Subject: passive hip-assist walking exoskeleton for our loan pool

Our regional health service lends walking aids to people who tire early but can still walk. We will tender for a passive hip-assist exoskeleton, worn over clothes, with nothing to charge. We expect to buy 1,000 a year.

It should help swing each thigh forward at the end of a step. With the thigh 15° behind upright, the help at each hip must be settable from 3.5 N m or less up to 4.5 N m or more. Once the thigh is more than 30° forward there must be no push. The wearer must reach 20° back, a full squat (120° forward) and 45° out to the side.

One therapist must fit it without tools to people of 1.60 to 1.90 m, with hips 320 to 360 mm wide. It may weigh 2.5 kg at most. With the legs straight, nothing at the hips may stand more than 40 mm out from the belt, and the back may be no more than 50 mm deep, because people sit down in it.

Each hip must bear 12.6 N m, and each thigh pad 50 N sideways. Chair backs and door frames will push on it with 100 N. Allow for three million strides a leg, light rain, sweat and wiping down. General safety is to ISO 21856; we care most about trapped fingers and clothing. Our repair room stocks webbing of 30 mm for thigh straps, 38 mm for belts and 40 mm for shoulder straps, so please use those.

We aim for €700 each, ex works. The maker we have in mind is a small machining and sewing firm. It can spend €40,000 on tooling in all, and has nobody qualified to weld aluminium.

Regards,
Equipment Loans

# The design

**What the hip asks for**

The help is needed over a short part of the stride, from about 20° forward to the rearmost point. Everywhere else the leg must be free. The heavy cases are 12.6 N m about the hip, and 50 N sideways on a thigh pad. At the longest leg setting the pad is 313 mm below the hip axis and about 80 mm ahead of it, 323 mm away in all, so that side push tilts the hip joint with 50 × 0.323 = 16.2 N m.

**Storing a stride without pushing in the chair**

A torsion spring round the hip axis is the simplest store. To give 4.5 N m after 35° of winding it needs 7.4 N m/rad. With the wearer seated at 90° it is wound 70° the other way, and pushes the thigh down with 9.0 N m. It would need a clutch.

One shared spring on the back needs links past the waist, and their open joints are just where fingers and coats go.

I put a coil spring and a cam inside each hip. The spring lies behind the joint in a closed case, under the frame's side arm. The cam pushes a roller back against it, and a round dwell on the cam leaves the thigh free.

**The cam and its spring**

The dwell has a radius of 14 mm. At 20° forward the roller meets a straight ramp, where the torque starts from zero, and then a flank of 19 mm radius. The lift is 4.0 mm at 15° back and 5.9 mm at the 25° stop. A start at 25° would allow the belt only 5° of backward tilt before the thigh is pushed beyond 30°; this one allows 10°.

The spring is of 3.2 mm wire, 17 mm outside, with 10.5 working coils: 81,500 × 3.2⁴ / (8 × 13.8³ × 10.5) = 38.7 N/mm. Its preload is 3 to 9 mm. At 15° back the roller rises 10.7 mm per radian, so the strongest setting gives 38.7 × 13.0 × 10.7 = 5.4 N m and the weakest 2.9 N m. One coil more would leave 35.3 × 13.0 × 10.7 = 4.9 N m, too little to cover friction and a belt tipped forward.

At the stop the spring pushes with 579 N, and contact pressure on the 6 mm wide cam is about 810 MPa. The camshaft is therefore 42CrMo4 with an induction-hardened cam. The roller runs on needles in an acetal carriage, which slides in a greased square channel.

**Keeping the hip flat**

The 40 mm limit sets the stack. Housing and cover take 21 mm, the thigh hub 6 mm with a 0.5 mm gap, and the cap 2.5 mm: 30 mm in all.

Two 6803 bearings side by side would be 5 mm apart, and the tilt would load each with 3.2 kN against a static rating of 1.57 kN. One on either side of the cam puts them 13.5 mm apart. The load is then 1.20 kN, and 1.52 kN at most if the spring's share of 0.32 kN adds in full.

A 6 mm hardened dowel in the hub runs in a groove of the cover and stops the swing at 25° back and 125° forward. At 18 mm radius it carries 700 N.

**Setting the strength by hand**

A winged knob behind each hip turns an M6 screw in a brass nut, and the screw moves the spring's rear seat through a small thrust bearing. Six turns cover the range. The knob stops against the nut one way. The other way the screw's collar stops against it, through an acetal clip.

**Letting the leg go sideways**

A stiff leg would lever the belt off the waist at every side step. A fore-and-aft hinge 35 mm below the hip axis gives 50° outward and 25° inward. Its 6 mm pin runs in two plastic bushes, which take the 12.6 N m as a couple: 12.6 / 0.016 = 790 N, or 13 MPa. The stops are flat faces on the hub and socket. The side push is 14 N m here, and puts 1.5 kN on 47 mm², or 31 MPa.

**From hip to thigh**

A ridged strut, 25 × 8 mm, leaves the hinge's socket and steps inward and forward to a plate on the front of the thigh. It slides 40 mm in five notches, held by a thumb screw. At the longest setting the 50 N act 192 mm below the socket's mouth, and bend the notched strut to about 80 MPa. That suits 5052-H32, which also takes the bends.

The socket is cut from a 6061 extrusion that already has the ridged bore; milling such a bore 76 mm deep isn't practical. The moulded nylon plate tilts 15° each way on a 5 mm pin. Its strap has a bought pull-release buckle.

**A frame that changes width**

Three frame sizes would triple the loan stock, so each hip is on a bent 25 × 10 mm tube that slides in a clamp on the 7075 back plate. It moves 30 mm, which gives 311 to 371 mm between the waist pads. A 50 N side push with the thigh level acts 451 mm ahead of the tube's rear run, and bends it to 50 × 451 / 291 = 77 MPa.

An M5 thumb screw locks each tube. It bears on a solid insert bonded into the tube, since the 1.5 mm wall would flex under it. With no welder, every frame joint is screwed, clamped or bonded. The belt is a stiff cloth shell with foam pads, and the straps are of the customer's 30, 38 and 40 mm webbing.

**What €40,000 of tooling buys**

Die-cast hips would need four dies, for a housing and a cover of each hand. At an allowance of €12,000 each they overrun the budget alone, so these pieces are milled from 6061 in two set-ups. The money goes on three moulds (back cover, socket guard, thigh plate) and the socket's extrusion die. The camshaft, hub, socket and thigh plate each serve either side, which halves their set-ups. Foam is cut on steel-rule dies, and cloth is cut hot so that its edges seal. Bearings, roller, buckles and hooks are bought. There are no cables or hoses.

**Assembly and service**

Bearings, pins and bushes are pressed in on the bench. The spring pack is laid into the open housing from the side. It has 69 mm of room for a free length of 67 mm, so the spring goes in loose. Six turns of the knob bare the screw's neck for the clip, but press the spring to 155 N in the open housing; how to hold it down until the cover is on has still to be worked out. Hub and cap follow, then arms, clamps, back cover, belt, legs and straps. To service a hip, set the knob to its weakest, take off its hub and cover, turn the knob in, take out the clip and back the knob off before lifting the spring.

**Check against the brief**

- Help at 15° back: 2.9 to 5.4 N m by calculation, against 3.5 and 4.5. That leaves 0.9 N m at the top for friction, spring tolerance and a tipped belt, still to be measured.
- No push beyond 30°: met with the belt level, free ahead of 20°; a belt tilted back by more than 10° can break it. The tilt on wearers has to be measured.
- Movement: back and forward met with the belt level, 25° and 125°. A belt tilted back by more than 5° leaves less than 20° back, and one tipped forward by more than 5° leaves less than 120° forward; this too hangs on the tilt measured on wearers. Outward the hinge gives 50°, but it lies outside the wearer's own hip joint, so the pad must slide along the thigh as the leg goes out; 45° is to be tested on wearers.
- Hip width: met, 311 to 371 mm for 320 to 360.
- Height and tool-free fitting: every setting is made by hand; to be tested on wearers.
- Mass: estimated at 2.0 to 2.2 kg; to be weighed.
- Depth at the hip: met, 35 mm of 40, over the hinge.
- Depth of the back: met, 43 mm of 50, over the width screws' heads. These stand 6.5 mm proud of the cover, and a hard chair will find them; the cover needs a raised rim round them before release.
- 12.6 N m, 50 N and both 100 N pushes: to be proved by test. Bending in the struts and tubes stays within 80 MPa, against yields of 160 and more, but the hip bearings come to 1.52 kN of their 1.57 kN, which is a thin margin: a higher rating or a wider spacing must be worked out.
- Three million strides: to be tested, the spring first. At the stop its wire sees 8 × 579 × 13.8 / (π × 3.2³) × 1.37 = 850 MPa of shear, so its grade and peening must be chosen for that beforehand.
- Rain, sweat and wiping: the 6803 bearings are sealed but the hip case has no gasket, and steel inside that rusts; to be tested, and a gasket added if it leaks.
- ISO 21856: missed at the side hinge and under the spring's case, and otherwise to be tested. Cam and spring are enclosed, but the side hinge's stop faces are open and could nip skin. A soft sleeve from hub to socket must keep fingers and cloth out of them. Its cut has to be worked out: it must follow 75° of hinge travel without creeping between the faces, with 5 mm left under the 40 mm limit and only 2 mm between the hub's shoulder and the spring's case at 25° back. Those 2 mm are a trap too: the shoulder closes on the case from below as the thigh goes back, and could nip a finger or a coat, so the gap needs a guard of its own, still to be designed. The model below has neither the sleeve nor this guard yet, and its release waits for both.
- Webbing: met, 30 mm at the thighs, 38 at the belt, 40 at the shoulders. The two small tabs that hold the shoulder straps' rings are of the 30 mm too, with rings to match; 25 mm would hold them, but isn't a stocked width.
- €700, the tooling limit and 1,000 a year: not costed; prices and machining hours are to be worked out. Shared left and right pieces, milled hips and bought buckles serve them.

Two more points stay open. The angle where help begins is fixed, so a tilted belt shifts it. And there is no joint for leg twist; if wearers find that the soft thigh strap doesn't take it up, the pad needs one.

design.py (build123d, millimetres) builds the pieces and their assembly, and ends with product, the parts list, where each made piece names the folder of its shop programs. Part 1 of 3:

FILE: design.py
"""Passive hip-assist walking exoskeleton: belt and harness, a back frame, two hips that each enclose a cam and an adjustable spring, two thigh struts with pads."""

import math
from functools import cache

from build123d import *


# ---- Pose. x runs to the wearer's left, y backward; the first of each pair of copies is the left one
HIP_HEIGHT = 401.6
LEFT, RIGHT = SIDES = (1, -1)
FLEXION = {LEFT: 7, RIGHT: 17}
ABDUCTION = {LEFT: -1, RIGHT: -1}
PAD_TILT = {LEFT: 11, RIGHT: 10}
TAB_SWING = {LEFT: 115, RIGHT: 55}

# ---- Ranges
HIP_BACK, HIP_FORWARD = 25, 125  # each hip by itself, from the upright stance; a squat needs 120
ASSIST_FROM = 20  # the spring works behind this flexion; ahead of it the thigh is free, for sitting and stairs
HINGE_IN, HINGE_OUT = 25, 50  # crossed legs and a hip's 45 degrees outward stay short of the stops
PAD_SWING = 15  # each way

# ---- Threads and fits
PITCH = {3: 0.5, 4: 0.7, 5: 0.8, 6: 1}
CLEARANCE = {3: 3.4, 4: 4.5, 5: 5.5}
SINK = 2.24  # countersink over thread diameter, ISO 10642
LEAD = 0.4  # lead-in of bores, pins and spigots
ROOT_R = 1.5  # inside corners that the smallest end mill leaves
TIGHT = 0.02  # what a hole is reamed under an m6 dowel
SEAT_TIGHT, SEAT_PLAY = 0.01, 0.01  # a bearing on its k5 journal, and in its H7 seat
SPIGOT_PLAY, SLIDE_PLAY = 0.05, 0.2
RUN = 0.04  # play of a pin in a polymer bush

# ---- Back plate; on it x runs across, y up and z rearward
BACK_Y, PLATE_T = 133, 4
PLATE_HALF = [(27, 137), (27, 121), (97, 61), (97, -1), (39, -56)]
PLATE_CORNER = 6
PLATE_WINDOWS = [((0, 85), 72, 34), ((0, -22), 72, 30), ((0, 30), 80, 40), *[((side * 76, 30), 22, 22) for side in SIDES]]
PLATE_HOLES, PLATE_HOLE_D = [(side * 65, y) for y in (68, -8) for side in SIDES], 18
YOKE_SLOT_Y, YOKE_SLOT = 128, (42, 6)
BELT_SCREWS = [(side * 44, y) for y in (76, -16) for side in SIDES]

# ---- Back cover
COVER_HALF = [(26, 120), (96, 60), (96, 0), (38, -55)]
COVER_CORNER, COVER_WALL, COVER_H, COVER_EDGE, COVER_BLEND = 13, 1.8, 19, 4.5, 0.6
COVER_SCREWS = [(0, 108), (0, -43), *[(side * 26, y) for y in (59, 1) for side in SIDES]]
COVER_BOSS_D, COVER_POCKET_D, COVER_SEAT, NOTCH_PLAY = 9, 6.2, 2, 1

# ---- Side arms and their clamps
ARM_H, ARM_W, ARM_WALL, ARM_CORNER = 25, 10, 1.5, 2
ARM_Z, ARM_START, ARM_BEND, ARM_END = 30, 38, 70, 28
WIDTH_RANGE = (-20, 10)  # each hip slides outward by this: 311 to 371 between the pads
CLAMP_X, CLAMP_L, CLAMP_H, CLAMP_WALL, CLAMP_FOOT, CLAMP_R = 68, 44, 49, 3, 4, 4  # screwed solid to the plate; the arm slides in it
CLAMP_PLAY = 0.4  # the arm's tube is as extruded, and anodised
CLAMP_PITCH, CLAMP_BOSS, CLAMP_WINDOW = (30, 40), (11, 18), (18, 20, 6.5, (-5, 0))
WIDTH_SCREW_X, WIDTH_SCREW = 56, (5, 16, 20, 4)  # DIN 653: thread, length, head. Through a slot in the arm's rear wall, it bears on the insert and presses the arm on the plate
INSERT_BOND, INSERT_FLOOR, INSERT_CORNER, INSERT_ROOM = 0.2, 3.8, 1.5, 0.5  # the insert fills the arm's slotted end, so that the thin walls don't flex under the screw

# ---- Hip; on the left one x runs backward, y up and z outward from the belt
HIP_X, HIP_R, HOUSING_T, HIP_COVER_T, HIP_COVER_EDGE = 185, 26, 16.5, 4.5, 1.2
POD_L, POD_H, POD_CORNER, POD_BLEND, POD_END_WALL = 122, 25, 5, 5, 9  # the spring's case runs back under the side arm
NECK_FOOT, NECK_TOP, NECK_CORNER = 4, 16, 6  # the neck's front edge, where it leaves the round and where it ends
TONGUE_W, TONGUE_T, TONGUE_END = 21, 6.6, 63  # enters the side arm, and is screwed against its outer wall
ARM_SCREWS, NECK_SCREW, NECK_TAP = (36, 56), (0, 20), 5.5  # the neck's screw holds the belt
HIP_BEARING = (17, 26, 5, 19.9, 20.4)  # 6803: bore, outside, width, and the rings' facing diameters
BEARING_Z, BEARING_FLOAT, LIP_D, RELIEF = (1.5, 15), 0.1, 23, 0.4  # either side of the cam: 1.57 kN each bears 21 N m of tilt
CHAMBER_R, CHAMBER_TOP, CHAMBER_CORNER, REGISTER_D = 23.4, 15, 6, 48  # the cam's room, and the cover's pilot
CHANNEL_W, CHANNEL_FRONT, CHANNEL_CORNER = 18, 14.5, 3.1  # square, and greased; guides the carriage
HIP_SCREWS, HIP_TAP = [*[(way * 7, 19.5) for way in SIDES], *[(POD_L - POD_CORNER, way * (POD_H / 2 - POD_CORNER)) for way in SIDES]], 8.5
STOP_R, STOP_PIN, STOP_SLOT_W, STOP_DEPTH = 18, (6, 10), 6.4, 4  # a dowel in the hub runs in the cover's groove: metal on metal at both ends
HUB_T, HUB_GAP = 6, 0.5
HUB_WINDOW = (17.5, 5, 175, 10)  # radius, from, to, width: lightens the half that carries nothing, under the cap
CAP_T, CAP_RIM, CAP_FLAT, CAP_PILOT = 2.5, 1, 12, (11.8, 1)

# ---- Cam, carriage and spring inside each hip
CAM_Z, CAM_T, CAM_COLLAR_D = 7.5, 6, 19.6
CAM_BASE, CAM_RAMP, CAM_FLANK_R, CAM_HALF, CAM_NOSE_R = 14, 9, 19, 66, 2.5  # lifts 5.9, at 22 degrees' pressure angle at most; symmetric, so it serves either hip
SQUARE, SQUARE_L, SQUARE_CORNER, SQUARE_KEY, SQUARE_PLAY, SHAFT_TAP = 12, 4.8, 2.6, 5, 0.1, 9.5  # one blunter corner lets the hub go on one way only
ROLLER_D, ROLLER_W, ROLLER_PIN, ROLLER_PLAY, ROLLER_TIGHT = 16, 7.8, (7, 16), 0.4, 0.08  # RSTO5; the channel shuts its pin in at both ends
ROLLER_CLEAR = 0.6  # on the dwell the roller overhangs the inner bearing seat's wall, and it floats along its pin
CARRIAGE_NOSE, CARRIAGE_BACK, CARRIAGE_CORNER, FORK_CLEAR = 5.5, 11.5, 1, 0.6  # ahead of and behind the roller's axis
SPRING_D, SPRING_WIRE, SPRING_COILS, SPRING_FITTED, SPRING_FREE = 17, 3.2, 10.5, 60, 67  # 39 N/mm
KNOB_TRAVEL = 6  # six turns preload the spring by 3 to 9: 2.9 to 5.4 N m at 15 degrees back, 3.8 to 6.4 at the stop
SPIGOT_D, SPIGOT_L, SEAT_D, SEAT_T, SEAT_BORE = 10, 7, 16.4, 2, (5.2, 4)
THRUST = (5, 12, 4)  # F5-12M: bore, outside, height. With it and the greased brass nut the knob takes 0.11 to 0.23 N m
KNOB_SPAN, KNOB_WING, KNOB_HUB, KNOB_L, KNOB_BLEND = 40, 5, 12, 12, 4.5  # 7 N on each wing at most
SPRING_PIN_D, SPRING_PIN_L, SPRING_PIN_WALL, SPRING_PIN_CHAMFER, SPRING_PIN_SLOT = 2, 10, 0.4, 0.45, 0.24  # ISO 8752, across the knob and its screw: it turns the screw, and the knob's thread takes the thrust at the stop
KNOB_THREAD, KNOB_NECK_D, KNOB_COLLAR_T, KNOB_PILOT_L, KNOB_TAIL_L = 6, 4.7, 2, 7, 2  # the plain tail starts the nut and the knob on the thread
NUT_W, NUT_NECK, NUT_H, NUT_FLANGE, NUT_PLAY = 11.6, 9, 12, 2.5, 0.1  # drops into a slot of the end wall, under the cover
KNOB_CLIP_D, KNOB_CLIP_T, KNOB_CLIP_BARB = 14, 5, 0.3  # between the screw's collar and the nut, it is the stop; until it is in, the spring lies free with 2 to spare

# ---- Side hinge and strut socket; on the socket x runs along the pin, y up and z outward
HINGE_DROP, HINGE_D, HINGE_BUSH, BUSH_FLANGE_T = 35, 6, (6, 8, 10, 12), 1
LUG_W, LUG_R, LUG_BLEND, HUB_TAPER_END = 24, 6, 4.3, 7.5
BUTT_R, BUTT_TOP, BUTT_EDGE = (7.5, 11.5), 10, 3  # the stops are flat radial faces between these radii: 14 N m is 1.5 kN on 47 mm2
SOCKET_W, SOCKET_T, SOCKET_L, SOCKET_BLEND = 38, 13, 86, 5.5
EAR_R, EAR_ROOT, EAR_LAND, EAR_FLARE = 5.5, 2.1, 2.5, 22
FORK_PLAY, FORK_DEPTH, CUTTER_R = 0.1, 9.5, 3.2
BORE_PLAY, WAIST_W, WAIST_TOP, COLLAR_L, COLLAR_STEP = 0.4, 30, 22, 17, 0.8  # the bore is closed all round, and has the strut's ridged section
LEG_SCREW, LEG_SCREW_Z, PLUG_L = (4, 12, 16, 3.5), -2, 5  # DIN 653, in the collar's rear edge: it enters a notch of the strut and presses that on the front wall
GUARD_T, GUARD_NECK, GUARD_W, GUARD_L, GUARD_LEAN = 1.8, 24, 14, 14, 14
SKIRT_H, SKIRT_L = 8, 30
PIN_HEAD_D, PIN_HEAD_T, PIN_TIP, PIN_END_PLAY = 9, 1.5, 1.5, 0.4  # the socket's width is as extruded
E_CLIP = (5, 11, 0.7)  # DIN 6799 5: groove, outside, thickness

# ---- Strut: a ridged bar. Each row: straight, side of the bend (0 toward the ridge, 90 forward), angle, radius. The edgewise ones are cut in the blank
STRUT_W, STRUT_T, STRUT_EDGE, STRUT_CREST = 25, 8, 3.5, 3
STRUT_TOP = 50
STRUT_BENDS = [(78, 0, 5, 100), (21, 90, 86, 32), (35, 180, 80, 22), (45, 270, 85, 32)]  # the slight bend lies below the length that slides into the socket
STRUT_DROP, STRUT_TIP_R, STRUT_TIP_BEVEL = 67, 5, 4
STRUT_TAP = 5.8
NOTCHES, NOTCH_PITCH, NOTCH_W, NOTCH_DEPTH, NOTCH_TOOTH = 5, 10, 4.4, 2.5, 1.2  # 273 to 313 from hip to pad, for wearers of 1.55 to 1.95 m
LOOSENED = 720  # two turns of the leg's screw clear the teeth, and leave it between the end notches

# ---- Thigh plate and its pivot; on the plate x runs across, y up and z forward
PIVOT_UP, PIVOT_BACK, PIVOT_Z, PIVOT_PIN, PIVOT_HOLE = 19.5, 10, 5.5, (5, 32), 5.2
KNUCKLE_W, KNUCKLE_L, KNUCKLE_FOOT, KNUCKLE_R, KNUCKLE_SCREW = 12, 26, 3, 4.5, 9
THIGH_W, THIGH_H, THIGH_T, THIGH_TOP_R, THIGH_LOW_R = 128, 80, 2.5, 22, 14
THIGH_FLAT, THIGH_BEND, THIGH_WING = 19, 20, 33
BOSS_W, BOSS_H, BOSS_R, BOSS_Z, BOSS_WALL, BOSS_BLEND = 34, 78, 10, 10, 2, 0.8
BOSS_SLOPE = ((10, 10), (39, 5.45))  # falls away behind the strut, so that the plate can tilt
WINDOW_PLAY, EAR_T = 0.3, 2.5
THIGH_SLOT_X, THIGH_SLOT = 51, (6, 40)
GROOVE_X, GROOVE_H, GROOVE_W, GROOVE_DEPTH, GROOVE_PITCH = (23, 45), 70, 1.6, 0.6, 6
BUCKLE_SCREW, BUCKLE_HOLE = (9.5, 9), 3.2  # 2.7 of wall to the slot and 4.4 to the edge
DRAFT = 1.5
PAD_T, PAD_H, PAD_CORNER, PAD_RUN = 6, 92, 22, (9.5, 12, 20, 29.5)  # straight, bend, radius, straight

# ---- Belt
WEB_T, LOOP_R, SEAM = 1.5, 1.5, 0.02  # webbing, the inside of its loops, and the room between sewn layers
BAR = 2.96  # the bars of rings, hooks and buckles
BELT_W, BELT_Z, BELT_DIP, BELT_AT = 38, 15, 18, (-50, 2)
BELT_LAP, BELT_BEND = 60, {LEFT: 110, RIGHT: 60}  # box-stitched on the shell's flap; radius round the belly
BELT_TAIL = [(30, -85, 7, 0), (14, 80, 7, -33), (44, 0, 0, 0)]  # straight, then a bend's angle, radius and skew
BUCKLE_AT, BUCKLE_YAW = (-45, -125), -8
BUCKLE_L, BUCKLE_W, BUCKLE_T, BUCKLE_BAR_X, BUCKLE_BODY = 82, 52, 9, 27, (38, 44, 11)
SHELL_T, SHELL_H, SHELL_CORNER = 1.5, 78, 6  # the belt's stiff outer cloth: its edges are sealed by the hot cut, and bound with tape
SHELL_BEND = 105  # it cuts across the arms' corners, and lies in them at the least width, so it stays screwed on while the width is set
FLAP_Y, FLAP_TURN, FLAP_BEND, FLAP_L, FLAP_END = -24, 28, 50, 64, 48  # ahead of each hip it turns inward, and tapers to the strap
WING_T, WING_RIM, WING_START, WING_CORNER = 8, 3, 67, 10
LUMBAR_T, LUMBAR_W, LUMBAR_H, LUMBAR_Z, LUMBAR_CORNER, LUMBAR_RIM = 12, 130, 176, 30, 30, 4
ACCESS_D = 10  # holes in the pads over the screws
WASHER_D, WASHER_T, WASHER_COLLAR, SHELL_HOLE = 12, 0.8, (6.5, 1.2), 6.3  # the collar takes the screw's force and sticks in its hole, and the cloth is squeezed a fifth

# ---- Harness and thigh straps. Each row: straight, then a bend's angle, radius and skew
HARNESS_W, RING_TAB_W = 40, 30
RING_AT, RING_H, RING_LEAN, RING_TAB_L = (-16, 66), 22, 24, 38
HOOK_L, HOOK_W, HOOK_T, HOOK_INSIDE, HOOK_PLAY = 46, 24, 4.5, 41.5, 1
YOKE_HALF = [(20, 235), (52, 285), (58, 330), (0, 322)]
YOKE_STRAP_AT, YOKE_SPREAD = (23, 290), 16
YOKE_STRAP = [(105, -41, 89, 35), (71, -67, 44, 10), (38, 0, 0, 0)]
SHOULDER_STRAP = [(30, -26, 59, 22), (24, -23, 119, -18), (30, 0, 0, 0)]
CHEST_BEND, ADJUSTER_PITCH, ADJUSTER_TILT, LOCK_SLOPE = 150, 11, 10, 9
HARNESS_TAIL = 32  # past the chest's second bend: 180 of tail lie on the strap, with a folded end that the lock doesn't pass
THIGH_STRAP_W = 30
THIGH_STRAP = [(28.5, -57, 7, -35), (28, -28, 24, 45), (44, -45, 52, 15), (8, 0, 0, 0)]
THIGH_BACK_BEND, SLIDER_AT = 62, 31
SLOT_LOOP_X, LATCH_LOOP_X, PULL_AT = 3.5, 20.3, (13.5, 10)
CATCH, LATCH = (20, 28, 8.5), (34, 46, 3.5)
TAB_T, TAB_ROOT, TAB_W, TAB_L, TAB_RISE = 1, 10, 18, 38, 20

# ---- Sizes that follow
HIP_T = HOUSING_T + HIP_COVER_T
HUB_Z = HIP_T + HUB_GAP
CAP_Z = HUB_Z + HUB_T
LEG_X = HIP_X + HUB_Z + HUB_T / 2
CHAMBER_Z = (BEARING_Z[0] + HIP_BEARING[2], BEARING_Z[1])
SPRING_Z = CAM_Z + CAM_T / 2
ROLLER_RELIEF_Z = SPRING_Z - ROLLER_W / 2 - ROLLER_CLEAR
TONGUE_Z = ARM_W - ARM_WALL - TONGUE_T
NOSE_ANGLE = ASSIST_FROM - CAM_HALF  # the cam's nose from the roller's line, with the thigh upright
ROLLER_X = CAM_BASE + ROLLER_D / 2
NUT_X, NUT_L = POD_L - POD_END_WALL / 2, POD_END_WALL + 2 * NUT_FLANGE
CLIP_AT = NUT_L + KNOB_TRAVEL  # along the knob's screw, from the knob
THRUST_AT = CLIP_AT + KNOB_CLIP_T + KNOB_COLLAR_T
KNOB_X = NUT_X + NUT_L / 2 + KNOB_TRAVEL  # the knob's face and the spring's rear end, with the knob backed out
WEAKEST_X = KNOB_X - THRUST_AT - THRUST[2] - SEAT_T
BUTT_ANGLE = HINGE_OUT / 2  # of the hub's faces, above the level of the pin
BUTT_T = 2 * BUTT_R[1] * math.cos(math.radians(BUTT_ANGLE))
LEG_SCREW_Y = COLLAR_L / 2 - SOCKET_L
LEG_TRAVEL = (NOTCHES - 1) * NOTCH_PITCH
FORK_W = LUG_W + 2 * (BUSH_FLANGE_T + FORK_PLAY)
CLAMP_HOLES = [(along * CLAMP_PITCH[0] / 2, way * CLAMP_PITCH[1] / 2) for along in SIDES for way in SIDES]
CLAMP_SCREWS = [(x - side * CLAMP_X, y + ARM_Z) for side in SIDES for x, y in CLAMP_HOLES]
CLAMP_CHANNEL = (ARM_H + CLAMP_PLAY, ARM_W + CLAMP_PLAY)
CLAMP_BOSS_AT = (CLAMP_X - WIDTH_SCREW_X, 0)
ARM_X, ARM_Y = HIP_X + ARM_W / 2, BACK_Y + ARM_W / 2
ARM_SLOT_X, ARM_SLOT_L = WIDTH_SCREW_X - ARM_START - sum(WIDTH_RANGE) / 2, WIDTH_RANGE[1] - WIDTH_RANGE[0] + WIDTH_SCREW[0]
INSERT_W, INSERT_T = (size - 2 * (ARM_WALL + INSERT_BOND) for size in (ARM_H, ARM_W))
ARM_RUN = (ARM_X - ARM_BEND - ARM_START, ARM_Y - ARM_BEND - ARM_END)
LINING_X, LINING_Y = HIP_X - SHELL_T, BACK_Y - PLATE_T - SHELL_T
LOOP_Z = LOOP_R + WEB_T / 2
STRUT_SECTION = [(-STRUT_T / 2, -STRUT_W / 2), (STRUT_EDGE - STRUT_T / 2, -STRUT_W / 2), (STRUT_T / 2, -STRUT_CREST / 2), (STRUT_T / 2, STRUT_CREST / 2), (STRUT_EDGE - STRUT_T / 2, STRUT_W / 2), (-STRUT_T / 2, STRUT_W / 2)]
ARM_SECTION = (ARM_W, ARM_H)
UP, DOWN = (Align.CENTER, Align.CENTER, Align.MIN), (Align.CENTER, Align.CENTER, Align.MAX)
FLIP = Rot(180, 0, 0)


def sin(angle):
    return math.sin(math.radians(angle))


def cos(angle):
    return math.cos(math.radians(angle))


def tan(angle):
    return math.tan(math.radians(angle))


def frame(origin, x_dir, z_dir):
    return Location(Plane(origin, x_dir, z_dir))


def both_sides(half):
    """A symmetric outline from its half."""
    return half + [(-x, y) for x, y in reversed(half) if x]


def turned(*profile):
    """A solid of revolution about z from its (radius, z) corners."""
    with BuildPart() as round_piece:
        with BuildSketch(Plane.XZ):
            Polygon(*profile, align=None)
        revolve(axis=Axis.Z)
    return round_piece.part


def seat(d, depth):
    """A bore with its lead-in, going down from z = 0."""
    return turned((0, 0), (0, -depth), (d / 2, -depth), (d / 2, -LEAD), (d / 2 + LEAD, 0))


def drill_depth(d, depth):
    return depth + 1.75 * PITCH[d]


def tapped(d, depth):
    """A blind tapped hole with its core hole and drill point, going down from z = 0."""
    core, deep = (d - PITCH[d]) / 2, drill_depth(d, depth)
    return turned((0, 0), (0, -deep - core * tan(20)), (core, -deep), (core, -depth), (d / 2, -depth), (d / 2, 0))


def arc_slot(radius, start, end, width):
    with BuildSketch() as slot:
        with BuildLine() as middle:
            CenterArc((0, 0), radius, start, end - start)
        SlotArc(middle.wire(), width)
    return slot.sketch


# ---------------------------------------------------------------- Webbing and other bent strips
def rolled(angle, radius, skew=0):
    """The move along x through a bend toward +z (or -z, if the angle is negative) whose line is turned by skew."""
    side = math.copysign(radius, angle)
    return Rot(0, 0, -skew) * Pos(0, radius * math.radians(abs(angle)) * tan(skew), side) * Rot(0, -angle, 0) * Pos(0, 0, -side) * Rot(0, 0, skew)


class Band:
    """A strip as it lies: straights and bends along its middle, with x along it, y across and z outward."""

    def __init__(self, start, width, thick=WEB_T):
        self.start, self.end, self.width, self.thick = start, start, width, thick
        self.length, self.stretches = 0, []  # each: place, distance from the start, length, angle, inside radius, skew

    def ahead(self, length):
        return self.go(Pos(length, 0, 0), length, 0, 0, 0)

    def bend(self, angle, radius, skew=0):
        middle = radius + self.thick / 2
        return self.go(rolled(angle, middle, skew), middle * math.radians(abs(angle)) / cos(skew), angle, radius, skew)

    def go(self, move, length, *bend):
        if self.stretches and not bend[0] and not self.stretches[-1][3]:
            self.stretches[-1][2] += length
        else:
            self.stretches.append([self.end, self.length, length, *bend])
        self.end, self.length = self.end * move, self.length + length
        return self

    def run(self, rows):
        for length, angle, radius, skew in rows:
            if length:
                self.ahead(length)
            if angle:
                self.bend(angle, radius, skew)
        return self

    def rows(self):
        return [(0 if angle else length, angle, radius, skew) for _, _, length, angle, radius, skew in self.stretches]

    def turned(self):
        """The same strip from its other end, to be carried on beyond its start."""
        return Band(self.end * Rot(0, 0, 180), self.width, self.thick).run(self.rows()[::-1])

    def bend_for(self, direction):
        x, y, z = Plane(self.end).to_local_coords(self.end.position + Vector(direction).normalized())
        skew = math.degrees(math.atan2(y, 1 - x))
        return math.degrees(math.atan2(z, x * cos(skew) - y * sin(skew))), skew

    def aim(self, direction, radius):
        angle, skew = self.bend_for(direction)
        return self.bend(angle, radius, skew)

    def meet(self, place, radius):
        """Runs on, bends once in its own plane, and arrives at place."""
        x, _, z = Plane(self.end).to_local_coords(place.position)
        angle, _ = self.bend_for(Plane(place).x_dir)
        tangent = (radius + self.thick / 2) * tan(abs(angle) / 2)
        return self.ahead(x - z / tan(angle) - tangent).bend(angle, radius).ahead(z / sin(angle) - tangent)

    def hang(self, point, radius, short):
        """Bends until the bar in its last loop lines up with point, and stops that much short of it."""
        bar = self.end.position
        for _ in range(12):
            angle, skew = self.bend_for(point - bar)
            bar = (self.end * rolled(angle, radius + self.thick / 2, skew) * Pos(0, 0, -LOOP_Z)).position
        return self.bend(angle, radius, skew).ahead((point - bar).length - short)

    def loop(self, way, clear, lap, radius=LOOP_R):
        """Goes round a bar and comes back to lie on itself."""
        slope, ease = 25, 3
        drop = 2 * radius - SEAM - 2 * (ease + self.thick / 2) * (1 - cos(slope))
        return self.bend(way * 180, radius).run([(clear, way * slope, ease, 0)]).ahead(drop / sin(slope)).bend(-way * slope, ease).ahead(lap)

    def loop_at_corner(self, corner, lap):
        """Goes inward round a bar and comes back to lie under the strip beyond its nearest corner."""
        length, angle, radius, skew = corner
        later = (2 * LOOP_Z * cos(angle) - self.thick - SEAM) / (cos(skew) * sin(-angle))
        return self.bend(-180, LOOP_R).ahead(length + later).bend(-angle, radius, -skew).ahead(lap)

    def lie_on(self, other):
        """After a loop, runs on over the outside of the other strip's bends."""
        for place, _, _, angle, radius, skew in other.stretches:
            if angle:
                x, y, _ = Plane(place).to_local_coords(self.end.position)
                self.ahead(y * tan(skew) - x).bend(-angle, radius + self.thick + SEAM, -skew)
        return self

    def hem(self, way):
        return self.bend(way * 200, LOOP_R).ahead(7)

    def unrolled(self, *point):
        """Where a point on one of the straights lies in the flat."""
        spots = [(Plane(place).to_local_coords(Vector(point)), start, length) for place, start, length, angle, _, _ in self.stretches if not angle]
        spot, start, _ = min(spots, key=lambda s: abs(s[0].Z) + max(-s[0].X, s[0].X - s[2], 0))
        return start + spot.X, spot.Y

    def blank(self, corner=0):
        with BuildSketch() as flat:
            Rectangle(self.length, self.width, align=(Align.MIN, Align.CENTER))
            if corner:
                fillet(flat.vertices(), corner)
        return flat.sketch


def folded(band, blank=None):
    """The flat blank laid along the band."""
    blank = blank or band.blank()
    box = blank.bounding_box()
    reach = max(box.max.Y, -box.min.Y)
    skews = [0] + [stretch[5] for stretch in band.stretches] + [0]
    with BuildPart() as strip:
        for k, (place, start, length, angle, radius, skew) in enumerate(band.stretches):
            middle = radius + band.thick / 2
            if not angle:
                before, after = reach * tan(skews[k]), reach * tan(skews[k + 2])
                with BuildSketch(mode=Mode.PRIVATE) as straight:
                    Polygon((start - before, -reach), (start + length - after, -reach), (start + length + after, reach), (start + before, reach), align=None)
                    add(blank, mode=Mode.INTERSECT)
                extrude(straight.sketch.moved(place * Pos(-start, 0, -band.thick / 2)), band.thick, dir=Plane(place).z_dir)
                continue
            across = Face.make_rect(band.width / cos(skew), band.thick, Plane.YZ).moved(Rot(0, 0, -skew))
            if abs(skew) < 1e-3:
                revolve(across.moved(place), Axis((0, 0, math.copysign(middle, angle)), (0, -angle, 0)).located(place), abs(angle))
            else:
                loft([across.moved(place * rolled(angle * step / 6, middle, skew)) for step in range(7)])
    return strip.part


def mirrored(piece, about=Plane.YZ):
    with BuildPart() as other:
        mirror(piece, about)
    return other.part


# ---------------------------------------------------------------- Frame
def plate_blank():
    with BuildSketch() as flat:
        Polygon(*both_sides(PLATE_HALF)[::-1], align=None)
        fillet(flat.vertices(), PLATE_CORNER)
        for centre, width, height in PLATE_WINDOWS:
            with Locations(centre):
                RectangleRounded(width, height, PLATE_CORNER, mode=Mode.SUBTRACT)
        with Locations(*PLATE_HOLES):
            Circle(PLATE_HOLE_D / 2, mode=Mode.SUBTRACT)
        with Locations((0, YOKE_SLOT_Y)):
            RectangleRounded(*YOKE_SLOT, 1, mode=Mode.SUBTRACT)
    return flat.sketch


def make_back_plate():
    with BuildPart() as plate:
        extrude(plate_blank(), -PLATE_T)
        with Locations(*COVER_SCREWS):
            Hole(3 / 2)
        with Locations(*BELT_SCREWS, *CLAMP_SCREWS):
            Hole(4 / 2)
    return plate.part


ARM_HIP_HOLES = [(HIP_X - ARM_START, y - ARM_Y, 0) for y in ARM_SCREWS]


def arm_slot():
    """In the rear wall; its ends meet the thumb screw at the least and the greatest width."""
    with BuildSketch(Plane((ARM_SLOT_X, ARM_W / 2, 0), (1, 0, 0), (0, 1, 0))) as slot:
        SlotOverall(ARM_SLOT_L, CLEARANCE[WIDTH_SCREW[0]])
    return slot.sketch


def make_side_arm():
    with BuildPart() as arm:
        with BuildLine() as path:
            FilletPolyline((0, 0), (ARM_X - ARM_START, 0), (ARM_X - ARM_START, ARM_END - ARM_Y), radius=ARM_BEND)
        with BuildSketch(Plane.YZ):
            RectangleRounded(*ARM_SECTION, ARM_CORNER)
            RectangleRounded(ARM_W - 2 * ARM_WALL, ARM_H - 2 * ARM_WALL, ARM_CORNER - ARM_WALL, mode=Mode.SUBTRACT)
        sweep(path=path.line)
        extrude(arm_slot(), ARM_W / 2, both=True, mode=Mode.SUBTRACT)
        with Locations(*[Plane(at, z_dir=(-1, 0, 0)) for at in ARM_HIP_HOLES]):
            Hole(CLEARANCE[5] / 2, ARM_W + 1)
    return arm.part


def rounded(width, height, radius, centre=(0, 0)):
    with BuildSketch() as outline:
        with Locations(centre):
            RectangleRounded(width, height, radius)
    return outline.sketch


def insert_outline():
    """It lies flush with the arm's end, and goes in either end first."""
    return rounded(2 * ARM_SLOT_X, INSERT_W, INSERT_CORNER)


def insert_groove():
    """Under the arm's slot, with room all round; the thumb screw bears on its floor."""
    with BuildSketch() as groove:
        SlotOverall(ARM_SLOT_L + 2 * INSERT_ROOM, CLEARANCE[WIDTH_SCREW[0]] + 2 * INSERT_ROOM)
    return groove.sketch


def make_arm_insert():
    with BuildPart() as insert:
        extrude(insert_outline(), INSERT_T)
        extrude(insert_groove().moved(Pos(0, 0, INSERT_FLOOR)), INSERT_T, mode=Mode.SUBTRACT)
    return insert.part


def clamp_outline():
    return rounded(CLAMP_L, CLAMP_H, CLAMP_R)


def make_arm_clamp():
    wide, high = CLAMP_CHANNEL
    with BuildPart() as clamp:
        extrude(clamp_outline(), -CLAMP_FOOT)
        Box(CLAMP_L, wide + 2 * CLAMP_WALL, high + CLAMP_WALL, align=DOWN)
        with Locations(CLAMP_BOSS_AT):
            Cylinder(CLAMP_BOSS[0] / 2, CLAMP_BOSS[1], align=DOWN)
            Hole(WIDTH_SCREW[0] / 2)
        Box(CLAMP_L, wide, high, align=DOWN, mode=Mode.SUBTRACT)
        extrude(rounded(*CLAMP_WINDOW), -CLAMP_BOSS[1], mode=Mode.SUBTRACT)
        with Locations(*CLAMP_HOLES):
            Hole(CLEARANCE[4] / 2)
    return clamp.part


def cover_outline(inset):
    with BuildSketch() as outline:
        Polygon(*both_sides(COVER_HALF)[::-1], align=None)
        fillet(outline.vertices(), COVER_CORNER)
        if inset:
            offset(amount=-inset)
    return outline.sketch


def cover_body(inset, bottom, top, edge=0):
    """The cover's drafted outside between two heights, or the same further in."""
    with BuildPart() as body:
        extrude(cover_outline(inset + bottom * tan(DRAFT)).moved(Pos(0, 0, bottom)), top - bottom, taper=DRAFT)
        if edge:
            fillet(body.edges().group_by(Axis.Z)[-1], edge)
    return body.part


def cover_pockets():
    return Compound([Pos(x, y, COVER_SEAT) * Solid.make_cone(COVER_POCKET_D / 2, COVER_POCKET_D / 2 + COVER_H * tan(1), COVER_H) for x, y in COVER_SCREWS])


def make_back_cover():
    with BuildPart() as cover:
        add(cover_body(0, 0, COVER_H, COVER_EDGE))
        add(cover_body(COVER_WALL, -1, COVER_H - COVER_WALL, COVER_EDGE - COVER_WALL), mode=Mode.SUBTRACT)
        with BuildSketch(Plane.YZ) as notch:  # for the side arms
            with Locations((ARM_Z, 0)):
                Trapezoid(ARM_H + 3 * NOTCH_PLAY, ARM_W + NOTCH_PLAY, 90 - 2 * DRAFT, align=(Align.CENTER, Align.MIN))
            fillet(notch.vertices().group_by(Axis.Y)[-1], ARM_CORNER)
        extrude(amount=COVER_HALF[1][0], both=True, mode=Mode.SUBTRACT)
        height = COVER_H - COVER_WALL / 2
        with Locations(*COVER_SCREWS):
            Cone(COVER_BOSS_D / 2, COVER_BOSS_D / 2 + height * tan(1), height, align=UP)
        fillet([e for e in cover.edges(Select.NEW) if e.center().Z > COVER_H / 2], COVER_BLEND)
        with Locations(*COVER_SCREWS):
            Cylinder(CLEARANCE[3] / 2, height, align=UP, mode=Mode.SUBTRACT)
        add(cover_pockets(), mode=Mode.SUBTRACT)
        with Locations(*[(side * WIDTH_SCREW_X, ARM_Z) for side in SIDES]):  # for the clamps' bosses
            Hole(CLAMP_BOSS[0] / 2 + NOTCH_PLAY / 2)
    return cover.part


# ---------------------------------------------------------------- Cam and spring
CAM_FLANK = Vector(CAM_BASE - CAM_FLANK_R, CAM_RAMP)  # the flank's centre, with the ramp's foot on the x axis


def on_flank(angle, off):
    """How far from the hip axis, at that angle past the ramp's foot, a point lies that stands off the flank."""
    centre = CAM_FLANK.rotate(Axis.Z, -angle)
    return centre.X + math.sqrt((CAM_FLANK_R + off) ** 2 - centre.Y**2)


def lift(flexion):
    """The roller's lift with the thigh at that angle."""
    angle = max(ASSIST_FROM - flexion, 0)
    return (ROLLER_X / cos(angle) if ROLLER_X * tan(angle) < CAM_RAMP else on_flank(angle, ROLLER_D / 2)) - ROLLER_X


def cam_outline():
    """The nose points along x: a round dwell, a straight ramp that takes up the load from nothing, and a flank."""
    foot, knee, centre = (point.rotate(Axis.Z, -CAM_HALF) for point in (Vector(CAM_BASE, 0), Vector(CAM_BASE, CAM_RAMP), CAM_FLANK))
    nose = Vector(on_flank(CAM_HALF, -CAM_NOSE_R), 0)
    end = nose + (nose - centre).normalized() * CAM_NOSE_R
    with BuildSketch() as outline:
        with BuildLine():
            RadiusArc((-CAM_BASE, 0), foot, -CAM_BASE)
            Line(foot, knee)
            RadiusArc(knee, end, -CAM_FLANK_R)
            RadiusArc(end, nose + Vector(CAM_NOSE_R, 0), -CAM_NOSE_R)
            mirror(about=Plane.XZ)
        make_face()
    return outline.sketch


def drive_square(play=0):
    """The camshaft's square, with its blunt corner toward the nose."""
    with BuildSketch() as square:
        Rectangle(SQUARE + play, SQUARE + play, rotation=45)
        corners = square.vertices().sort_by(Axis.X)
        fillet(corners[:-1], SQUARE_CORNER + play / 2)
        fillet(square.vertices().sort_by(Axis.X)[-1], SQUARE_KEY + play / 2)
    return square.sketch


def shaft_profiles(stock=0):
    """The outer and the inner half of the camshaft, each from its end to the cam's face, with that stock on the journals."""
    r, collar, short, long = (HIP_BEARING[0] + SEAT_TIGHT) / 2 + stock, CAM_COLLAR_D / 2, LEAD / 2 + stock, LEAD + stock
    outer = [(r - short, HUB_Z), (r, HUB_Z - short), (r, CHAMBER_Z[1]), (collar, CHAMBER_Z[1]), (collar, CAM_Z + CAM_T)]
    inner = [(r - long, BEARING_Z[0]), (r, BEARING_Z[0] + long), (r, CHAMBER_Z[0]), (collar, CHAMBER_Z[0]), (collar, CAM_Z)]
    return outer, inner


def make_camshaft():
    outer, inner = shaft_profiles()
    with BuildPart() as shaft:
        add(turned((0, HUB_Z), *outer, *inner[::-1], (0, BEARING_Z[0])))  # 17 k5 for two 6803 bearings
        extrude(cam_outline().moved(Pos(0, 0, CAM_Z)), CAM_T, dir=(0, 0, 1))
        extrude(drive_square().moved(Pos(0, 0, HUB_Z)), SQUARE_L)
        chamfer(shaft.edges().group_by(Axis.Z)[-1], LEAD)
        with Locations((0, 0, HUB_Z + SQUARE_L)):
            add(tapped(5, SHAFT_TAP), mode=Mode.SUBTRACT)
    return shaft.part


def carriage_outline():
    return rounded(CHANNEL_W - SLIDE_PLAY, CHANNEL_W - SLIDE_PLAY, CARRIAGE_CORNER)


def make_carriage():
    """z runs toward the spring, x along the roller's pin."""
    with BuildPart() as carriage:
        extrude(carriage_outline().moved(Pos(0, 0, -CARRIAGE_NOSE)), CARRIAGE_NOSE + CARRIAGE_BACK)
        with Locations((0, 0, CARRIAGE_BACK)):
            Cylinder(SPIGOT_D / 2, SPIGOT_L, align=UP)
        with Locations((0, 0, ROLLER_D / 2 + FORK_CLEAR)):
            Box(ROLLER_W + ROLLER_PLAY, CHANNEL_W, CHANNEL_W, align=DOWN, mode=Mode.SUBTRACT)
        with Locations(Plane.YZ):
            Hole((ROLLER_PIN[0] - ROLLER_TIGHT) / 2)
    return carriage.part


SEAT_PROFILE = [(SPIGOT_D / 2 - LEAD, SPIGOT_L), (SPIGOT_D / 2, SPIGOT_L - LEAD), (SPIGOT_D / 2, 0), (SEAT_D / 2, 0), (SEAT_D / 2, -SEAT_T)]


def make_spring_seat():
    with BuildPart() as cup:
        add(turned((0, SPIGOT_L), *SEAT_PROFILE, (0, -SEAT_T)))
        with Locations((0, 0, -SEAT_T)):
            Cylinder(SEAT_BORE[0] / 2, SEAT_BORE[1], align=UP, mode=Mode.SUBTRACT)
    return cup.part


def knob_screw_profiles():
    """The screw's two halves, each from its end to the collar: the tail, thread and neck; and the thrust bearing's pilot."""
    r, neck, collar, pilot = KNOB_THREAD / 2, KNOB_NECK_D / 2, THRUST[1] / 2, (THRUST[0] - RUN) / 2
    tail, start, end, tip = KNOB_TAIL_L - KNOB_L, CLIP_AT - SLIDE_PLAY, CLIP_AT + KNOB_CLIP_T, THRUST_AT + KNOB_PILOT_L
    rear = [(neck - LEAD, -KNOB_L), (neck, LEAD - KNOB_L), (neck, tail), (r, tail + r - neck), (r, start), (neck, start), (neck, end), (collar, end)]
    return rear, [(pilot - LEAD, tip), (pilot, tip - LEAD), (pilot, THRUST_AT), (collar, THRUST_AT)]


KNOB_PIN_HOLE = Plane((0, 0, -KNOB_L / 2), z_dir=(1, 0, 0))


def make_knob_screw():
    rear, front = knob_screw_profiles()
    with BuildPart() as screw:
        add(turned((0, -KNOB_L), *rear, *front[::-1], (0, front[0][1])))
        with Locations(KNOB_PIN_HOLE):
            Hole(SPRING_PIN_D / 2)
    return screw.part


def knob_outline():
    with BuildSketch() as outline:
        SlotOverall(KNOB_SPAN, KNOB_WING, rotation=90)
        Circle(KNOB_HUB / 2)
        fillet([v for v in outline.vertices() if 1 < abs(v.Y) < KNOB_HUB], KNOB_BLEND)
    return outline.sketch


def make_knob():
    with BuildPart() as wings:
        extrude(knob_outline(), -KNOB_L)
        chamfer(wings.edges().filter_by(Plane.XY), 2 * LEAD)
        Hole(KNOB_THREAD / 2)
        with Locations(KNOB_PIN_HOLE):
            Hole(SPRING_PIN_D / 2)
    return wings.part


def make_knob_nut():
    """The screw runs along x; the end wall enters the grooves above and below."""
    with BuildPart() as nut:
        Box(NUT_L, NUT_H - NUT_PLAY, NUT_W)
        with Locations(*[(0, 0, way * (NUT_NECK - NUT_PLAY + NUT_W) / 2) for way in SIDES]):
            Box(POD_END_WALL + NUT_PLAY, NUT_H, NUT_W, mode=Mode.SUBTRACT)
        with Locations(Plane.YZ):
            Hole(KNOB_THREAD / 2)
    return nut.part


def knob_clip_outline():
    mouth = KNOB_NECK_D / 2 - KNOB_CLIP_BARB
    with BuildSketch() as outline:
        Circle(KNOB_CLIP_D / 2)
        Circle((KNOB_NECK_D + SLIDE_PLAY) / 2, mode=Mode.SUBTRACT)
        Polygon(*both_sides([(mouth, 0), (mouth, KNOB_NECK_D / 2), (mouth + KNOB_CLIP_D * tan(15), KNOB_NECK_D / 2 + KNOB_CLIP_D)]), align=None, mode=Mode.SUBTRACT)
    return outline.sketch


def make_knob_clip():
    with BuildPart() as clip:
        extrude(knob_clip_outline(), KNOB_CLIP_T, dir=(0, 0, 1))
    return clip.part


def make_sleeve(outside, bore, length):
    with BuildPart() as sleeve:
        with BuildSketch():
            Circle(outside / 2)
            Circle(bore / 2, mode=Mode.SUBTRACT)
        extrude(amount=length)
    return sleeve.part


def make_spring():
    return make_sleeve(SPRING_D, SPRING_D - 2 * SPRING_WIRE, SPRING_FITTED)


# ---------------------------------------------------------------- Hip
def pod_outline():
    """The round of the hip and the spring's case behind it."""
    with BuildSketch() as outline:
        Rectangle(POD_L, POD_H, align=(Align.MIN, Align.CENTER))
        fillet(outline.vertices().group_by(Axis.X)[-1], POD_CORNER)
        Circle(HIP_R)
        fillet([corner for corner in outline.vertices() if 0 < corner.X < HIP_R], POD_BLEND)
    return outline.sketch


def housing_outline(gap=True):
    """The pod with the neck and tongue above it; the side arm's lower wall enters the gap between them."""
    top, wide = ARM_Z + TONGUE_W / 2, ARM_Z - TONGUE_W / 2 - POD_H / 2
    foot = (NECK_FOOT, math.sqrt(HIP_R**2 - NECK_FOOT**2))
    with BuildSketch() as outline:
        Polygon((NECK_FOOT, 0), (TONGUE_END, 0), (TONGUE_END, top), (NECK_TOP, top), foot, align=None)
        add(pod_outline())
        fillet(outline.vertices().sort_by_distance(foot)[0], POD_BLEND)
        fillet(outline.vertices().sort_by_distance((NECK_TOP, top))[0], NECK_CORNER)
        if gap:
            with Locations((ARM_END - wide / 2, (POD_H + wide) / 2)):
                SlotOverall(TONGUE_END, wide, align=(Align.MIN, Align.CENTER), mode=Mode.SUBTRACT)
            chamfer([corner for corner in outline.vertices() if abs(corner.X - TONGUE_END) < 1e-3 and corner.Y > POD_H / 2 + 1], 1)
        else:
            fillet(outline.vertices().sort_by_distance((TONGUE_END, POD_H / 2))[0], POD_BLEND)
    return outline.sketch


def cam_chamber():
    with BuildSketch() as room:
        Circle(CHAMBER_R)
        with Locations((0, CHAMBER_TOP)):  # the nose never comes here, so the screws stand in it
            Rectangle(2 * HIP_R, HIP_R, align=(Align.CENTER, Align.MIN), mode=Mode.SUBTRACT)
        fillet([corner for corner in room.vertices() if abs(corner.Y - CHAMBER_TOP) < 1e-3], CHAMBER_CORNER)
    return room.sketch


def spring_channel():
    with BuildSketch() as channel:
        Rectangle(POD_L - POD_END_WALL, CHANNEL_W, align=(Align.MIN, Align.CENTER))
        Circle(CHANNEL_FRONT, mode=Mode.SUBTRACT)
        fillet([corner for corner in channel.vertices() if abs(corner.Y) > 1], CHANNEL_CORNER)
    return channel.sketch


@cache
def make_left_hip_housing():
    with BuildPart() as housing:
        extrude(housing_outline(), ARM_W)
        extrude(pod_outline(), HOUSING_T)
        with Locations((ARM_END, ARM_Z, TONGUE_Z - ARM_W), (ARM_END, ARM_Z, TONGUE_Z + TONGUE_T)):
            Box(TONGUE_END, ARM_H, ARM_W, align=(Align.MIN, Align.CENTER, Align.MIN), mode=Mode.SUBTRACT)
        extrude(cam_chamber().moved(Pos(0, 0, CHAMBER_Z[0])), HOUSING_T, mode=Mode.SUBTRACT)
        extrude(spring_channel().moved(Pos(0, 0, SPRING_Z - CHANNEL_W / 2)), CHANNEL_W, mode=Mode.SUBTRACT)
        with Locations((0, 0, HOUSING_T)):
            add(seat(REGISTER_D, HOUSING_T - CHAMBER_Z[1]), mode=Mode.SUBTRACT)
        with Locations((0, 0, CHAMBER_Z[0])):
            add(seat(HIP_BEARING[1] + SEAT_PLAY, HIP_BEARING[2]), mode=Mode.SUBTRACT)  # 26 H7 for a 6803 bearing
            Cylinder(LIP_D / 2, HIP_BEARING[2] + RELIEF, align=DOWN, mode=Mode.SUBTRACT)
        with Locations((ROLLER_X / 2, 0, ROLLER_RELIEF_Z)):
            Box(ROLLER_X, ROLLER_D, ROLLER_W, align=UP, mode=Mode.SUBTRACT)
        with Locations(*[(x, y, HOUSING_T) for x, y in HIP_SCREWS]):
            add(tapped(3, HIP_TAP), mode=Mode.SUBTRACT)
        with Locations(*[(x, ARM_Z) for x in ARM_SCREWS]):
            Hole(5 / 2)
        with Locations(Pos(NECK_SCREW) * FLIP):
            add(tapped(4, NECK_TAP), mode=Mode.SUBTRACT)
        with Locations((NUT_X, 0, SPRING_Z)):
            Box(NUT_L, NUT_NECK, NUT_H, mode=Mode.SUBTRACT)
    return housing.part


def make_right_hip_housing():
    return mirrored(make_left_hip_housing(), Plane.XZ)


def stop_slot():
    past = math.degrees((STOP_SLOT_W - STOP_PIN[0]) / 2 / STOP_R)
    return arc_slot(STOP_R, -90 - HIP_FORWARD + past, -90 + HIP_BACK - past, STOP_SLOT_W)


def cover_pilot():
    with BuildSketch() as pilot:
        Circle((REGISTER_D - SPIGOT_PLAY) / 2)
    return pilot.sketch


@cache
def make_left_hip_cover():
    with BuildPart() as cover:
        extrude(pod_outline().moved(Pos(0, 0, HOUSING_T)), HIP_COVER_T)
        chamfer(cover.edges().group_by(Axis.Z)[-1], HIP_COVER_EDGE)
        extrude(cover_pilot().moved(Pos(0, 0, CHAMBER_Z[1])), HOUSING_T - CHAMBER_Z[1])
        extrude(spring_channel().moved(Pos(0, 0, SPRING_Z - CHANNEL_W / 2)), CHANNEL_W, mode=Mode.SUBTRACT)
        with Locations(Pos(0, 0, CHAMBER_Z[1]) * FLIP):
            add(seat(HIP_BEARING[1] + SEAT_PLAY, HIP_BEARING[2] + BEARING_FLOAT), mode=Mode.SUBTRACT)  # 26 H7 for a 6803 bearing
            Hole(LIP_D / 2)
        extrude(stop_slot().moved(Pos(0, 0, HIP_T)), STOP_DEPTH, dir=(0, 0, -1), mode=Mode.SUBTRACT)
        with Locations(*[(x, y, HIP_T) for x, y in HIP_SCREWS]):
            CounterSinkHole(CLEARANCE[3] / 2, SINK * 3 / 2, counter_sink_angle=90)
    return cover.part


def make_right_hip_cover():
    return mirrored(make_left_hip_cover(), Plane.XZ)


def hub_outline():
    with BuildSketch() as outline:
        corner = Vector(SOCKET_W / 2, HUB_TAPER_END - HINGE_DROP)
        touch = Vector(HIP_R, 0).rotate(Axis.Z, math.degrees(math.atan2(corner.Y, corner.X) + math.acos(HIP_R / corner.length)))
        Circle(HIP_R)
        Polygon(*both_sides([(corner.X, -HINGE_DROP - LUG_R), (corner.X, corner.Y), (touch.X, touch.Y)]), align=None)
    return outline.sketch


def hub_butt():
    """The thick end that carries the lug and the stops, clear of the housing and the cap."""
    with BuildSketch() as butt:
        with Locations((0, -HINGE_DROP - LUG_R)):
            Rectangle(SOCKET_W, LUG_R + BUTT_TOP, align=(Align.CENTER, Align.MIN))
        Circle(HIP_R + HUB_GAP, mode=Mode.SUBTRACT)
    return butt.sketch

def swing_room(beside_lug):
    """What the socket sweeps below the hub's two stop faces, seen along the pin: round the lug, or beside it."""
    far = Vector(2 * BUTT_R[1], 0).rotate(Axis.Z, BUTT_ANGLE)
    with BuildSketch(Plane.ZY.shift_origin((0, -HINGE_DROP, 0))) as room:
        Polygon(*both_sides([(far.X, -3 * LUG_R), (far.X, far.Y), (0, 0)]), align=None)
        if beside_lug:
            Circle(BUTT_R[0])
        else:
            Circle(LUG_R, mode=Mode.SUBTRACT)
            fillet([v for v in room.vertices() if 0 < v.Y < LUG_R], LUG_BLEND)
    return room.sketch


def hub_square():
    return drive_square(SQUARE_PLAY).rotate(Axis.Z, NOSE_ANGLE)


def make_thigh_hub():
    with BuildPart() as hub:
        extrude(hub_outline(), HUB_T / 2, both=True)
        extrude(hub_butt(), BUTT_T / 2, both=True)
        with Locations(*[Pos(0, BUTT_TOP - HINGE_DROP, way * BUTT_T / 2) * Rot(45, 0, 0) for way in SIDES]):
            Box(SOCKET_W, 2 * BUTT_EDGE * sin(45), 2 * BUTT_EDGE * sin(45), mode=Mode.SUBTRACT)
        extrude(swing_room(False), SOCKET_W, both=True, mode=Mode.SUBTRACT)
        for way in SIDES:
            extrude(swing_room(True).moved(Pos(way * LUG_W / 2, 0, 0)), LUG_W, dir=(way, 0, 0), mode=Mode.SUBTRACT)
        for cut in (hub_square(), arc_slot(*HUB_WINDOW)):
            extrude(cut, HUB_T, both=True, mode=Mode.SUBTRACT)
        with Locations(Pos(0, -STOP_R, HUB_T / 2), Pos(0, -STOP_R, -HUB_T / 2) * FLIP):
            add(seat(STOP_PIN[0] - TIGHT, HUB_T / 2), mode=Mode.SUBTRACT)
        with Locations(Plane((0, -HINGE_DROP, 0), z_dir=(1, 0, 0))):
            Hole(HINGE_BUSH[1] / 2)  # 8 H7 for two flanged bushes
    return hub.part


CAP_PROFILE = [(CAP_FLAT, CAP_T), (HIP_R, CAP_RIM), (HIP_R, 0)]


def make_hip_cap():
    with BuildPart() as cap:
        add(turned((0, CAP_T), *CAP_PROFILE, (0, 0)))
        Cylinder(CAP_PILOT[0] / 2, CAP_PILOT[1], align=DOWN)  # enters the hub's square
        with Locations((0, 0, CAP_T)):
            CounterSinkHole(CLEARANCE[5] / 2, SINK * 5 / 2, counter_sink_angle=90)
    return cap.part


def hinge_pin_profile():
    r, groove, slot = (HINGE_D - RUN) / 2, E_CLIP[0] / 2, SOCKET_W + PIN_END_PLAY
    end = slot + E_CLIP[2] + 0.05
    return [(r - LEAD, end + PIN_TIP), (r, end + PIN_TIP - LEAD), (r, end), (groove, end), (groove, slot), (r, slot), (r, 0), (PIN_HEAD_D / 2, 0), (PIN_HEAD_D / 2, LEAD - PIN_HEAD_T), (PIN_HEAD_D / 2 - LEAD, -PIN_HEAD_T)]


def make_hinge_pin():
    profile = hinge_pin_profile()
    return turned((0, profile[0][1]), *profile, (0, -PIN_HEAD_T))


# ---------------------------------------------------------------- Leg
def socket_side():
    """Seen along the pin: a round ear between the two faces that meet the hub's, the flare below them, and the collar."""
    outer, inner = (Vector(BUTT_R[1], 0).rotate(Axis.Z, angle) for angle in (BUTT_ANGLE - HINGE_OUT, 180 - BUTT_ANGLE + HINGE_IN))
    half, collar = SOCKET_T / 2, COLLAR_L - SOCKET_L
    hollows = [(-half, -EAR_FLARE), (half, collar + 2 * COLLAR_STEP), (half, -EAR_FLARE)]
    with BuildSketch(Plane.ZY) as side:
        Polygon((0, 0), (inner.X, inner.Y), (inner.X, inner.Y - EAR_LAND), hollows[0], (-half, -SOCKET_L), (half + COLLAR_STEP, -SOCKET_L), (half + COLLAR_STEP, collar - COLLAR_STEP), *hollows[1:],
                (outer.X, outer.Y - EAR_LAND), (outer.X, outer.Y), align=None)
        Circle(EAR_R)
        fillet([side.vertices().sort_by_distance(corner)[0] for corner in hollows], SOCKET_BLEND)
        fillet([side.vertices().sort_by_distance(end.normalized() * EAR_R)[0] for end in (outer, inner)], EAR_ROOT)
    return side.sketch


def socket_waists():
    length = SOCKET_L - COLLAR_L - WAIST_TOP
    return [rounded(SOCKET_W / 2, length, SOCKET_BLEND, (way * (WAIST_W / 2 + SOCKET_W / 4), -WAIST_TOP - length / 2)) for way in SIDES]


def socket_fork():
    return rounded(FORK_W, FORK_W, CUTTER_R, (0, FORK_W / 2 - FORK_DEPTH))


def socket_bore():
    """(x, z): the strut's section with its play."""
    with BuildSketch() as bore:
        Polygon(*[(across, high) for high, across in STRUT_SECTION[::-1]], align=None)
        offset(amount=BORE_PLAY / 2, kind=Kind.INTERSECTION)
    return bore.sketch


def collar_edge(way):
    return frame((way * SOCKET_W / 2, LEG_SCREW_Y, LEG_SCREW_Z), (0, 1, 0), (way, 0, 0))


COLLAR_WALL = (SOCKET_W - STRUT_W - BORE_PLAY) / 2


def make_strut_socket():
    with BuildPart() as socket:
        extrude(socket_side(), SOCKET_W / 2, both=True)
        extrude(Plane.XZ * socket_bore(), SOCKET_L + 1, both=True, mode=Mode.SUBTRACT)
        for cut in (socket_fork(), *socket_waists()):
            extrude(cut, BUTT_T, both=True, mode=Mode.SUBTRACT)
        with Locations(*[collar_edge(way) for way in SIDES]):  # both edges: one socket serves either leg, and a set screw closes the front one
            Hole(LEG_SCREW[0] / 2, COLLAR_WALL + 2 * PITCH[LEG_SCREW[0]])
        with Locations(Plane.YZ):
            Hole(HINGE_D / 2)
    return socket.part


def guard_profile(lift):
    """(y, z) along the socket cover's bed side, or further in."""
    return [(0, -lift), (-SOCKET_L - 1, -lift), (-SOCKET_L - 1 - 3 * GUARD_L, -lift - 3 * GUARD_L * tan(GUARD_LEAN))]


def make_socket_cover():
    """A guard between the socket and the thigh, which carries no load; its skirts lie in the socket's waist."""
    wide, narrow, step = WAIST_W / 2 + SLIDE_PLAY / 2 + GUARD_T, GUARD_NECK / 2, COLLAR_L - SOCKET_L + SOCKET_BLEND
    with BuildPart() as cover:
        with BuildSketch(Plane.YZ):
            Polygon(*guard_profile(0), *guard_profile(GUARD_T)[::-1], align=None)
        extrude(amount=SOCKET_W, both=True)
        with BuildSketch() as outline:
            Polygon(*both_sides([(GUARD_W / 2, -SOCKET_L - GUARD_L), (narrow, -SOCKET_L), (narrow, step), (wide, step), (wide, -EAR_FLARE - 2)]), align=None)
            fillet([v for v in outline.vertices() if abs(v.Y - step) > 1], 3)
        extrude(amount=-SOCKET_T, mode=Mode.INTERSECT)
        with BuildSketch():
            with Locations(*[(side * (wide - GUARD_T / 2), step + SKIRT_L / 2) for side in SIDES]):
                Rectangle(GUARD_T, SKIRT_L)
        extrude(amount=SKIRT_H, taper=DRAFT)
    return cover.part


@cache
def strut_stations():
    """The frame at the start of each straight, with x along the strut and z toward its ridge; and the one at the tip."""
    stations = [frame((0, -BORE_PLAY / 2, -STRUT_TOP), (0, 0, -1), (1, 0, 0))]
    for length, side, angle, radius in STRUT_BENDS:
        stations.append(stations[-1] * Pos(length, 0, 0) * Rot(side, 0, 0) * rolled(angle, radius) * Rot(-side, 0, 0))
    return stations + [stations[-1] * Pos(STRUT_DROP, 0, 0)]


def strut_back(side):
    """On the strut's back over the pad's pivot: y up the strut, z forward."""
    tip = Plane(strut_stations()[-1] * Pos(-PIVOT_UP, 0, -STRUT_T / 2))
    origin, down, forward = (Vector(side * v.X, v.Y, v.Z) for v in (tip.origin, tip.x_dir, tip.z_dir))
    return frame(origin, forward.cross(down), forward)


def strut_notches():
    """In the rear edge, with x from the strut's top: the teeth between them are lowered, so that the ends are stops."""
    first, floor = -LEG_SCREW_Y - STRUT_TOP, STRUT_W / 2 - NOTCH_DEPTH
    with BuildSketch() as notches:
        with Locations(*[(first + k * NOTCH_PITCH, floor) for k in range(NOTCHES)]):
            Rectangle(NOTCH_W, 2 * NOTCH_DEPTH, align=(Align.CENTER, Align.MIN))
        with Locations((first, floor + NOTCH_TOOTH)):
            Rectangle(LEG_TRAVEL, 2 * NOTCH_DEPTH - NOTCH_TOOTH, align=(Align.MIN, Align.MIN))
    return notches.sketch


@cache
def make_left_strut():
    section = Face(Wire.make_polygon([(0, across, high) for high, across in STRUT_SECTION]))
    stations = strut_stations()
    with BuildPart() as strut:
        for start, (length, side, angle, radius) in zip(stations, STRUT_BENDS):
            extrude(section.moved(start), length, dir=Plane(start).x_dir)
            bend = start * Pos(length, 0, 0)
            revolve(section.moved(bend), Axis((0, 0, radius), (0, -1, 0)).located(bend * Rot(side, 0, 0)), angle)
        extrude(section.moved(stations[-2]), STRUT_DROP, dir=Plane(stations[-2]).x_dir)
        with BuildSketch(stations[-1]):
            Rectangle(2 * STRUT_TIP_R, 2 * STRUT_W)
            RectangleRounded(STRUT_DROP, STRUT_W, STRUT_TIP_R, align=(Align.MAX, Align.CENTER), mode=Mode.SUBTRACT)
        extrude(amount=STRUT_T, both=True, mode=Mode.SUBTRACT)
        with Locations(stations[-1] * Pos(0, 0, STRUT_T / 2) * Rot(0, 45, 0)):  # the ridge ends in a bevel
            Box(2 * STRUT_T, STRUT_W, 2 * STRUT_TIP_BEVEL * sin(45), mode=Mode.SUBTRACT)
        extrude(strut_notches().moved(stations[0]), STRUT_T, both=True, mode=Mode.SUBTRACT)
        with Locations(*[strut_back(LEFT) * Pos(0, way * KNUCKLE_SCREW) * FLIP for way in SIDES]):
            add(tapped(3, STRUT_TAP), mode=Mode.SUBTRACT)
    return strut.part


def make_right_strut():
    return mirrored(make_left_strut())


def knuckle_outline():
    with BuildSketch() as outline:
        with Locations((0, PIVOT_BACK)):
            Rectangle(KNUCKLE_L, KNUCKLE_FOOT, align=(Align.CENTER, Align.MAX))
        Rectangle(2 * KNUCKLE_R, PIVOT_BACK, align=(Align.CENTER, Align.MIN))
        Circle(KNUCKLE_R)
        fillet([v for v in outline.vertices() if abs(v.X) < KNUCKLE_R + 1 and 1 < v.Y < PIVOT_BACK - 1], ROOT_R)
    return outline.sketch


def make_pad_knuckle():
    with BuildPart() as knuckle:
        extrude(knuckle_outline(), KNUCKLE_W / 2, both=True)
        with Locations((0, 0, KNUCKLE_W / 2)):
            add(seat(PIVOT_PIN[0] - TIGHT, KNUCKLE_W), mode=Mode.SUBTRACT)
        with Locations(*[Plane((way * KNUCKLE_SCREW, PIVOT_BACK - KNUCKLE_FOOT, 0), z_dir=(0, -1, 0)) for way in SIDES]):
            CounterSinkHole(CLEARANCE[3] / 2, SINK * 3 / 2, KNUCKLE_FOOT, 90)
    return knuckle.part


def behind_plate(lift):
    """All that lies behind the thigh plate's back, or behind a face that much in front of it."""
    radius, far = THIGH_BEND + lift, THIGH_W
    corner = THIGH_FLAT + radius * tan(THIGH_WING / 2)
    with BuildPart() as room:
        with BuildSketch(Plane.XZ) as profile:
            Polygon(*both_sides([(far, -far), (far, lift - (far - corner) * tan(THIGH_WING)), (corner, lift)]), align=None)
            fillet(profile.vertices().group_by(Axis.Y)[-1], radius)
        extrude(amount=THIGH_H, both=True)
    return room.part


def wing_face(way=1):
    """On the front of the plate's wing at the slot: x outward along the wing."""
    bend = Pos(THIGH_FLAT, 0, THIGH_T) * rolled(-THIGH_WING, THIGH_BEND + THIGH_T)
    return Rot(0, 0, 90 - 90 * way) * bend * Pos((THIGH_SLOT_X - bend.position.X) / cos(THIGH_WING), 0, 0)
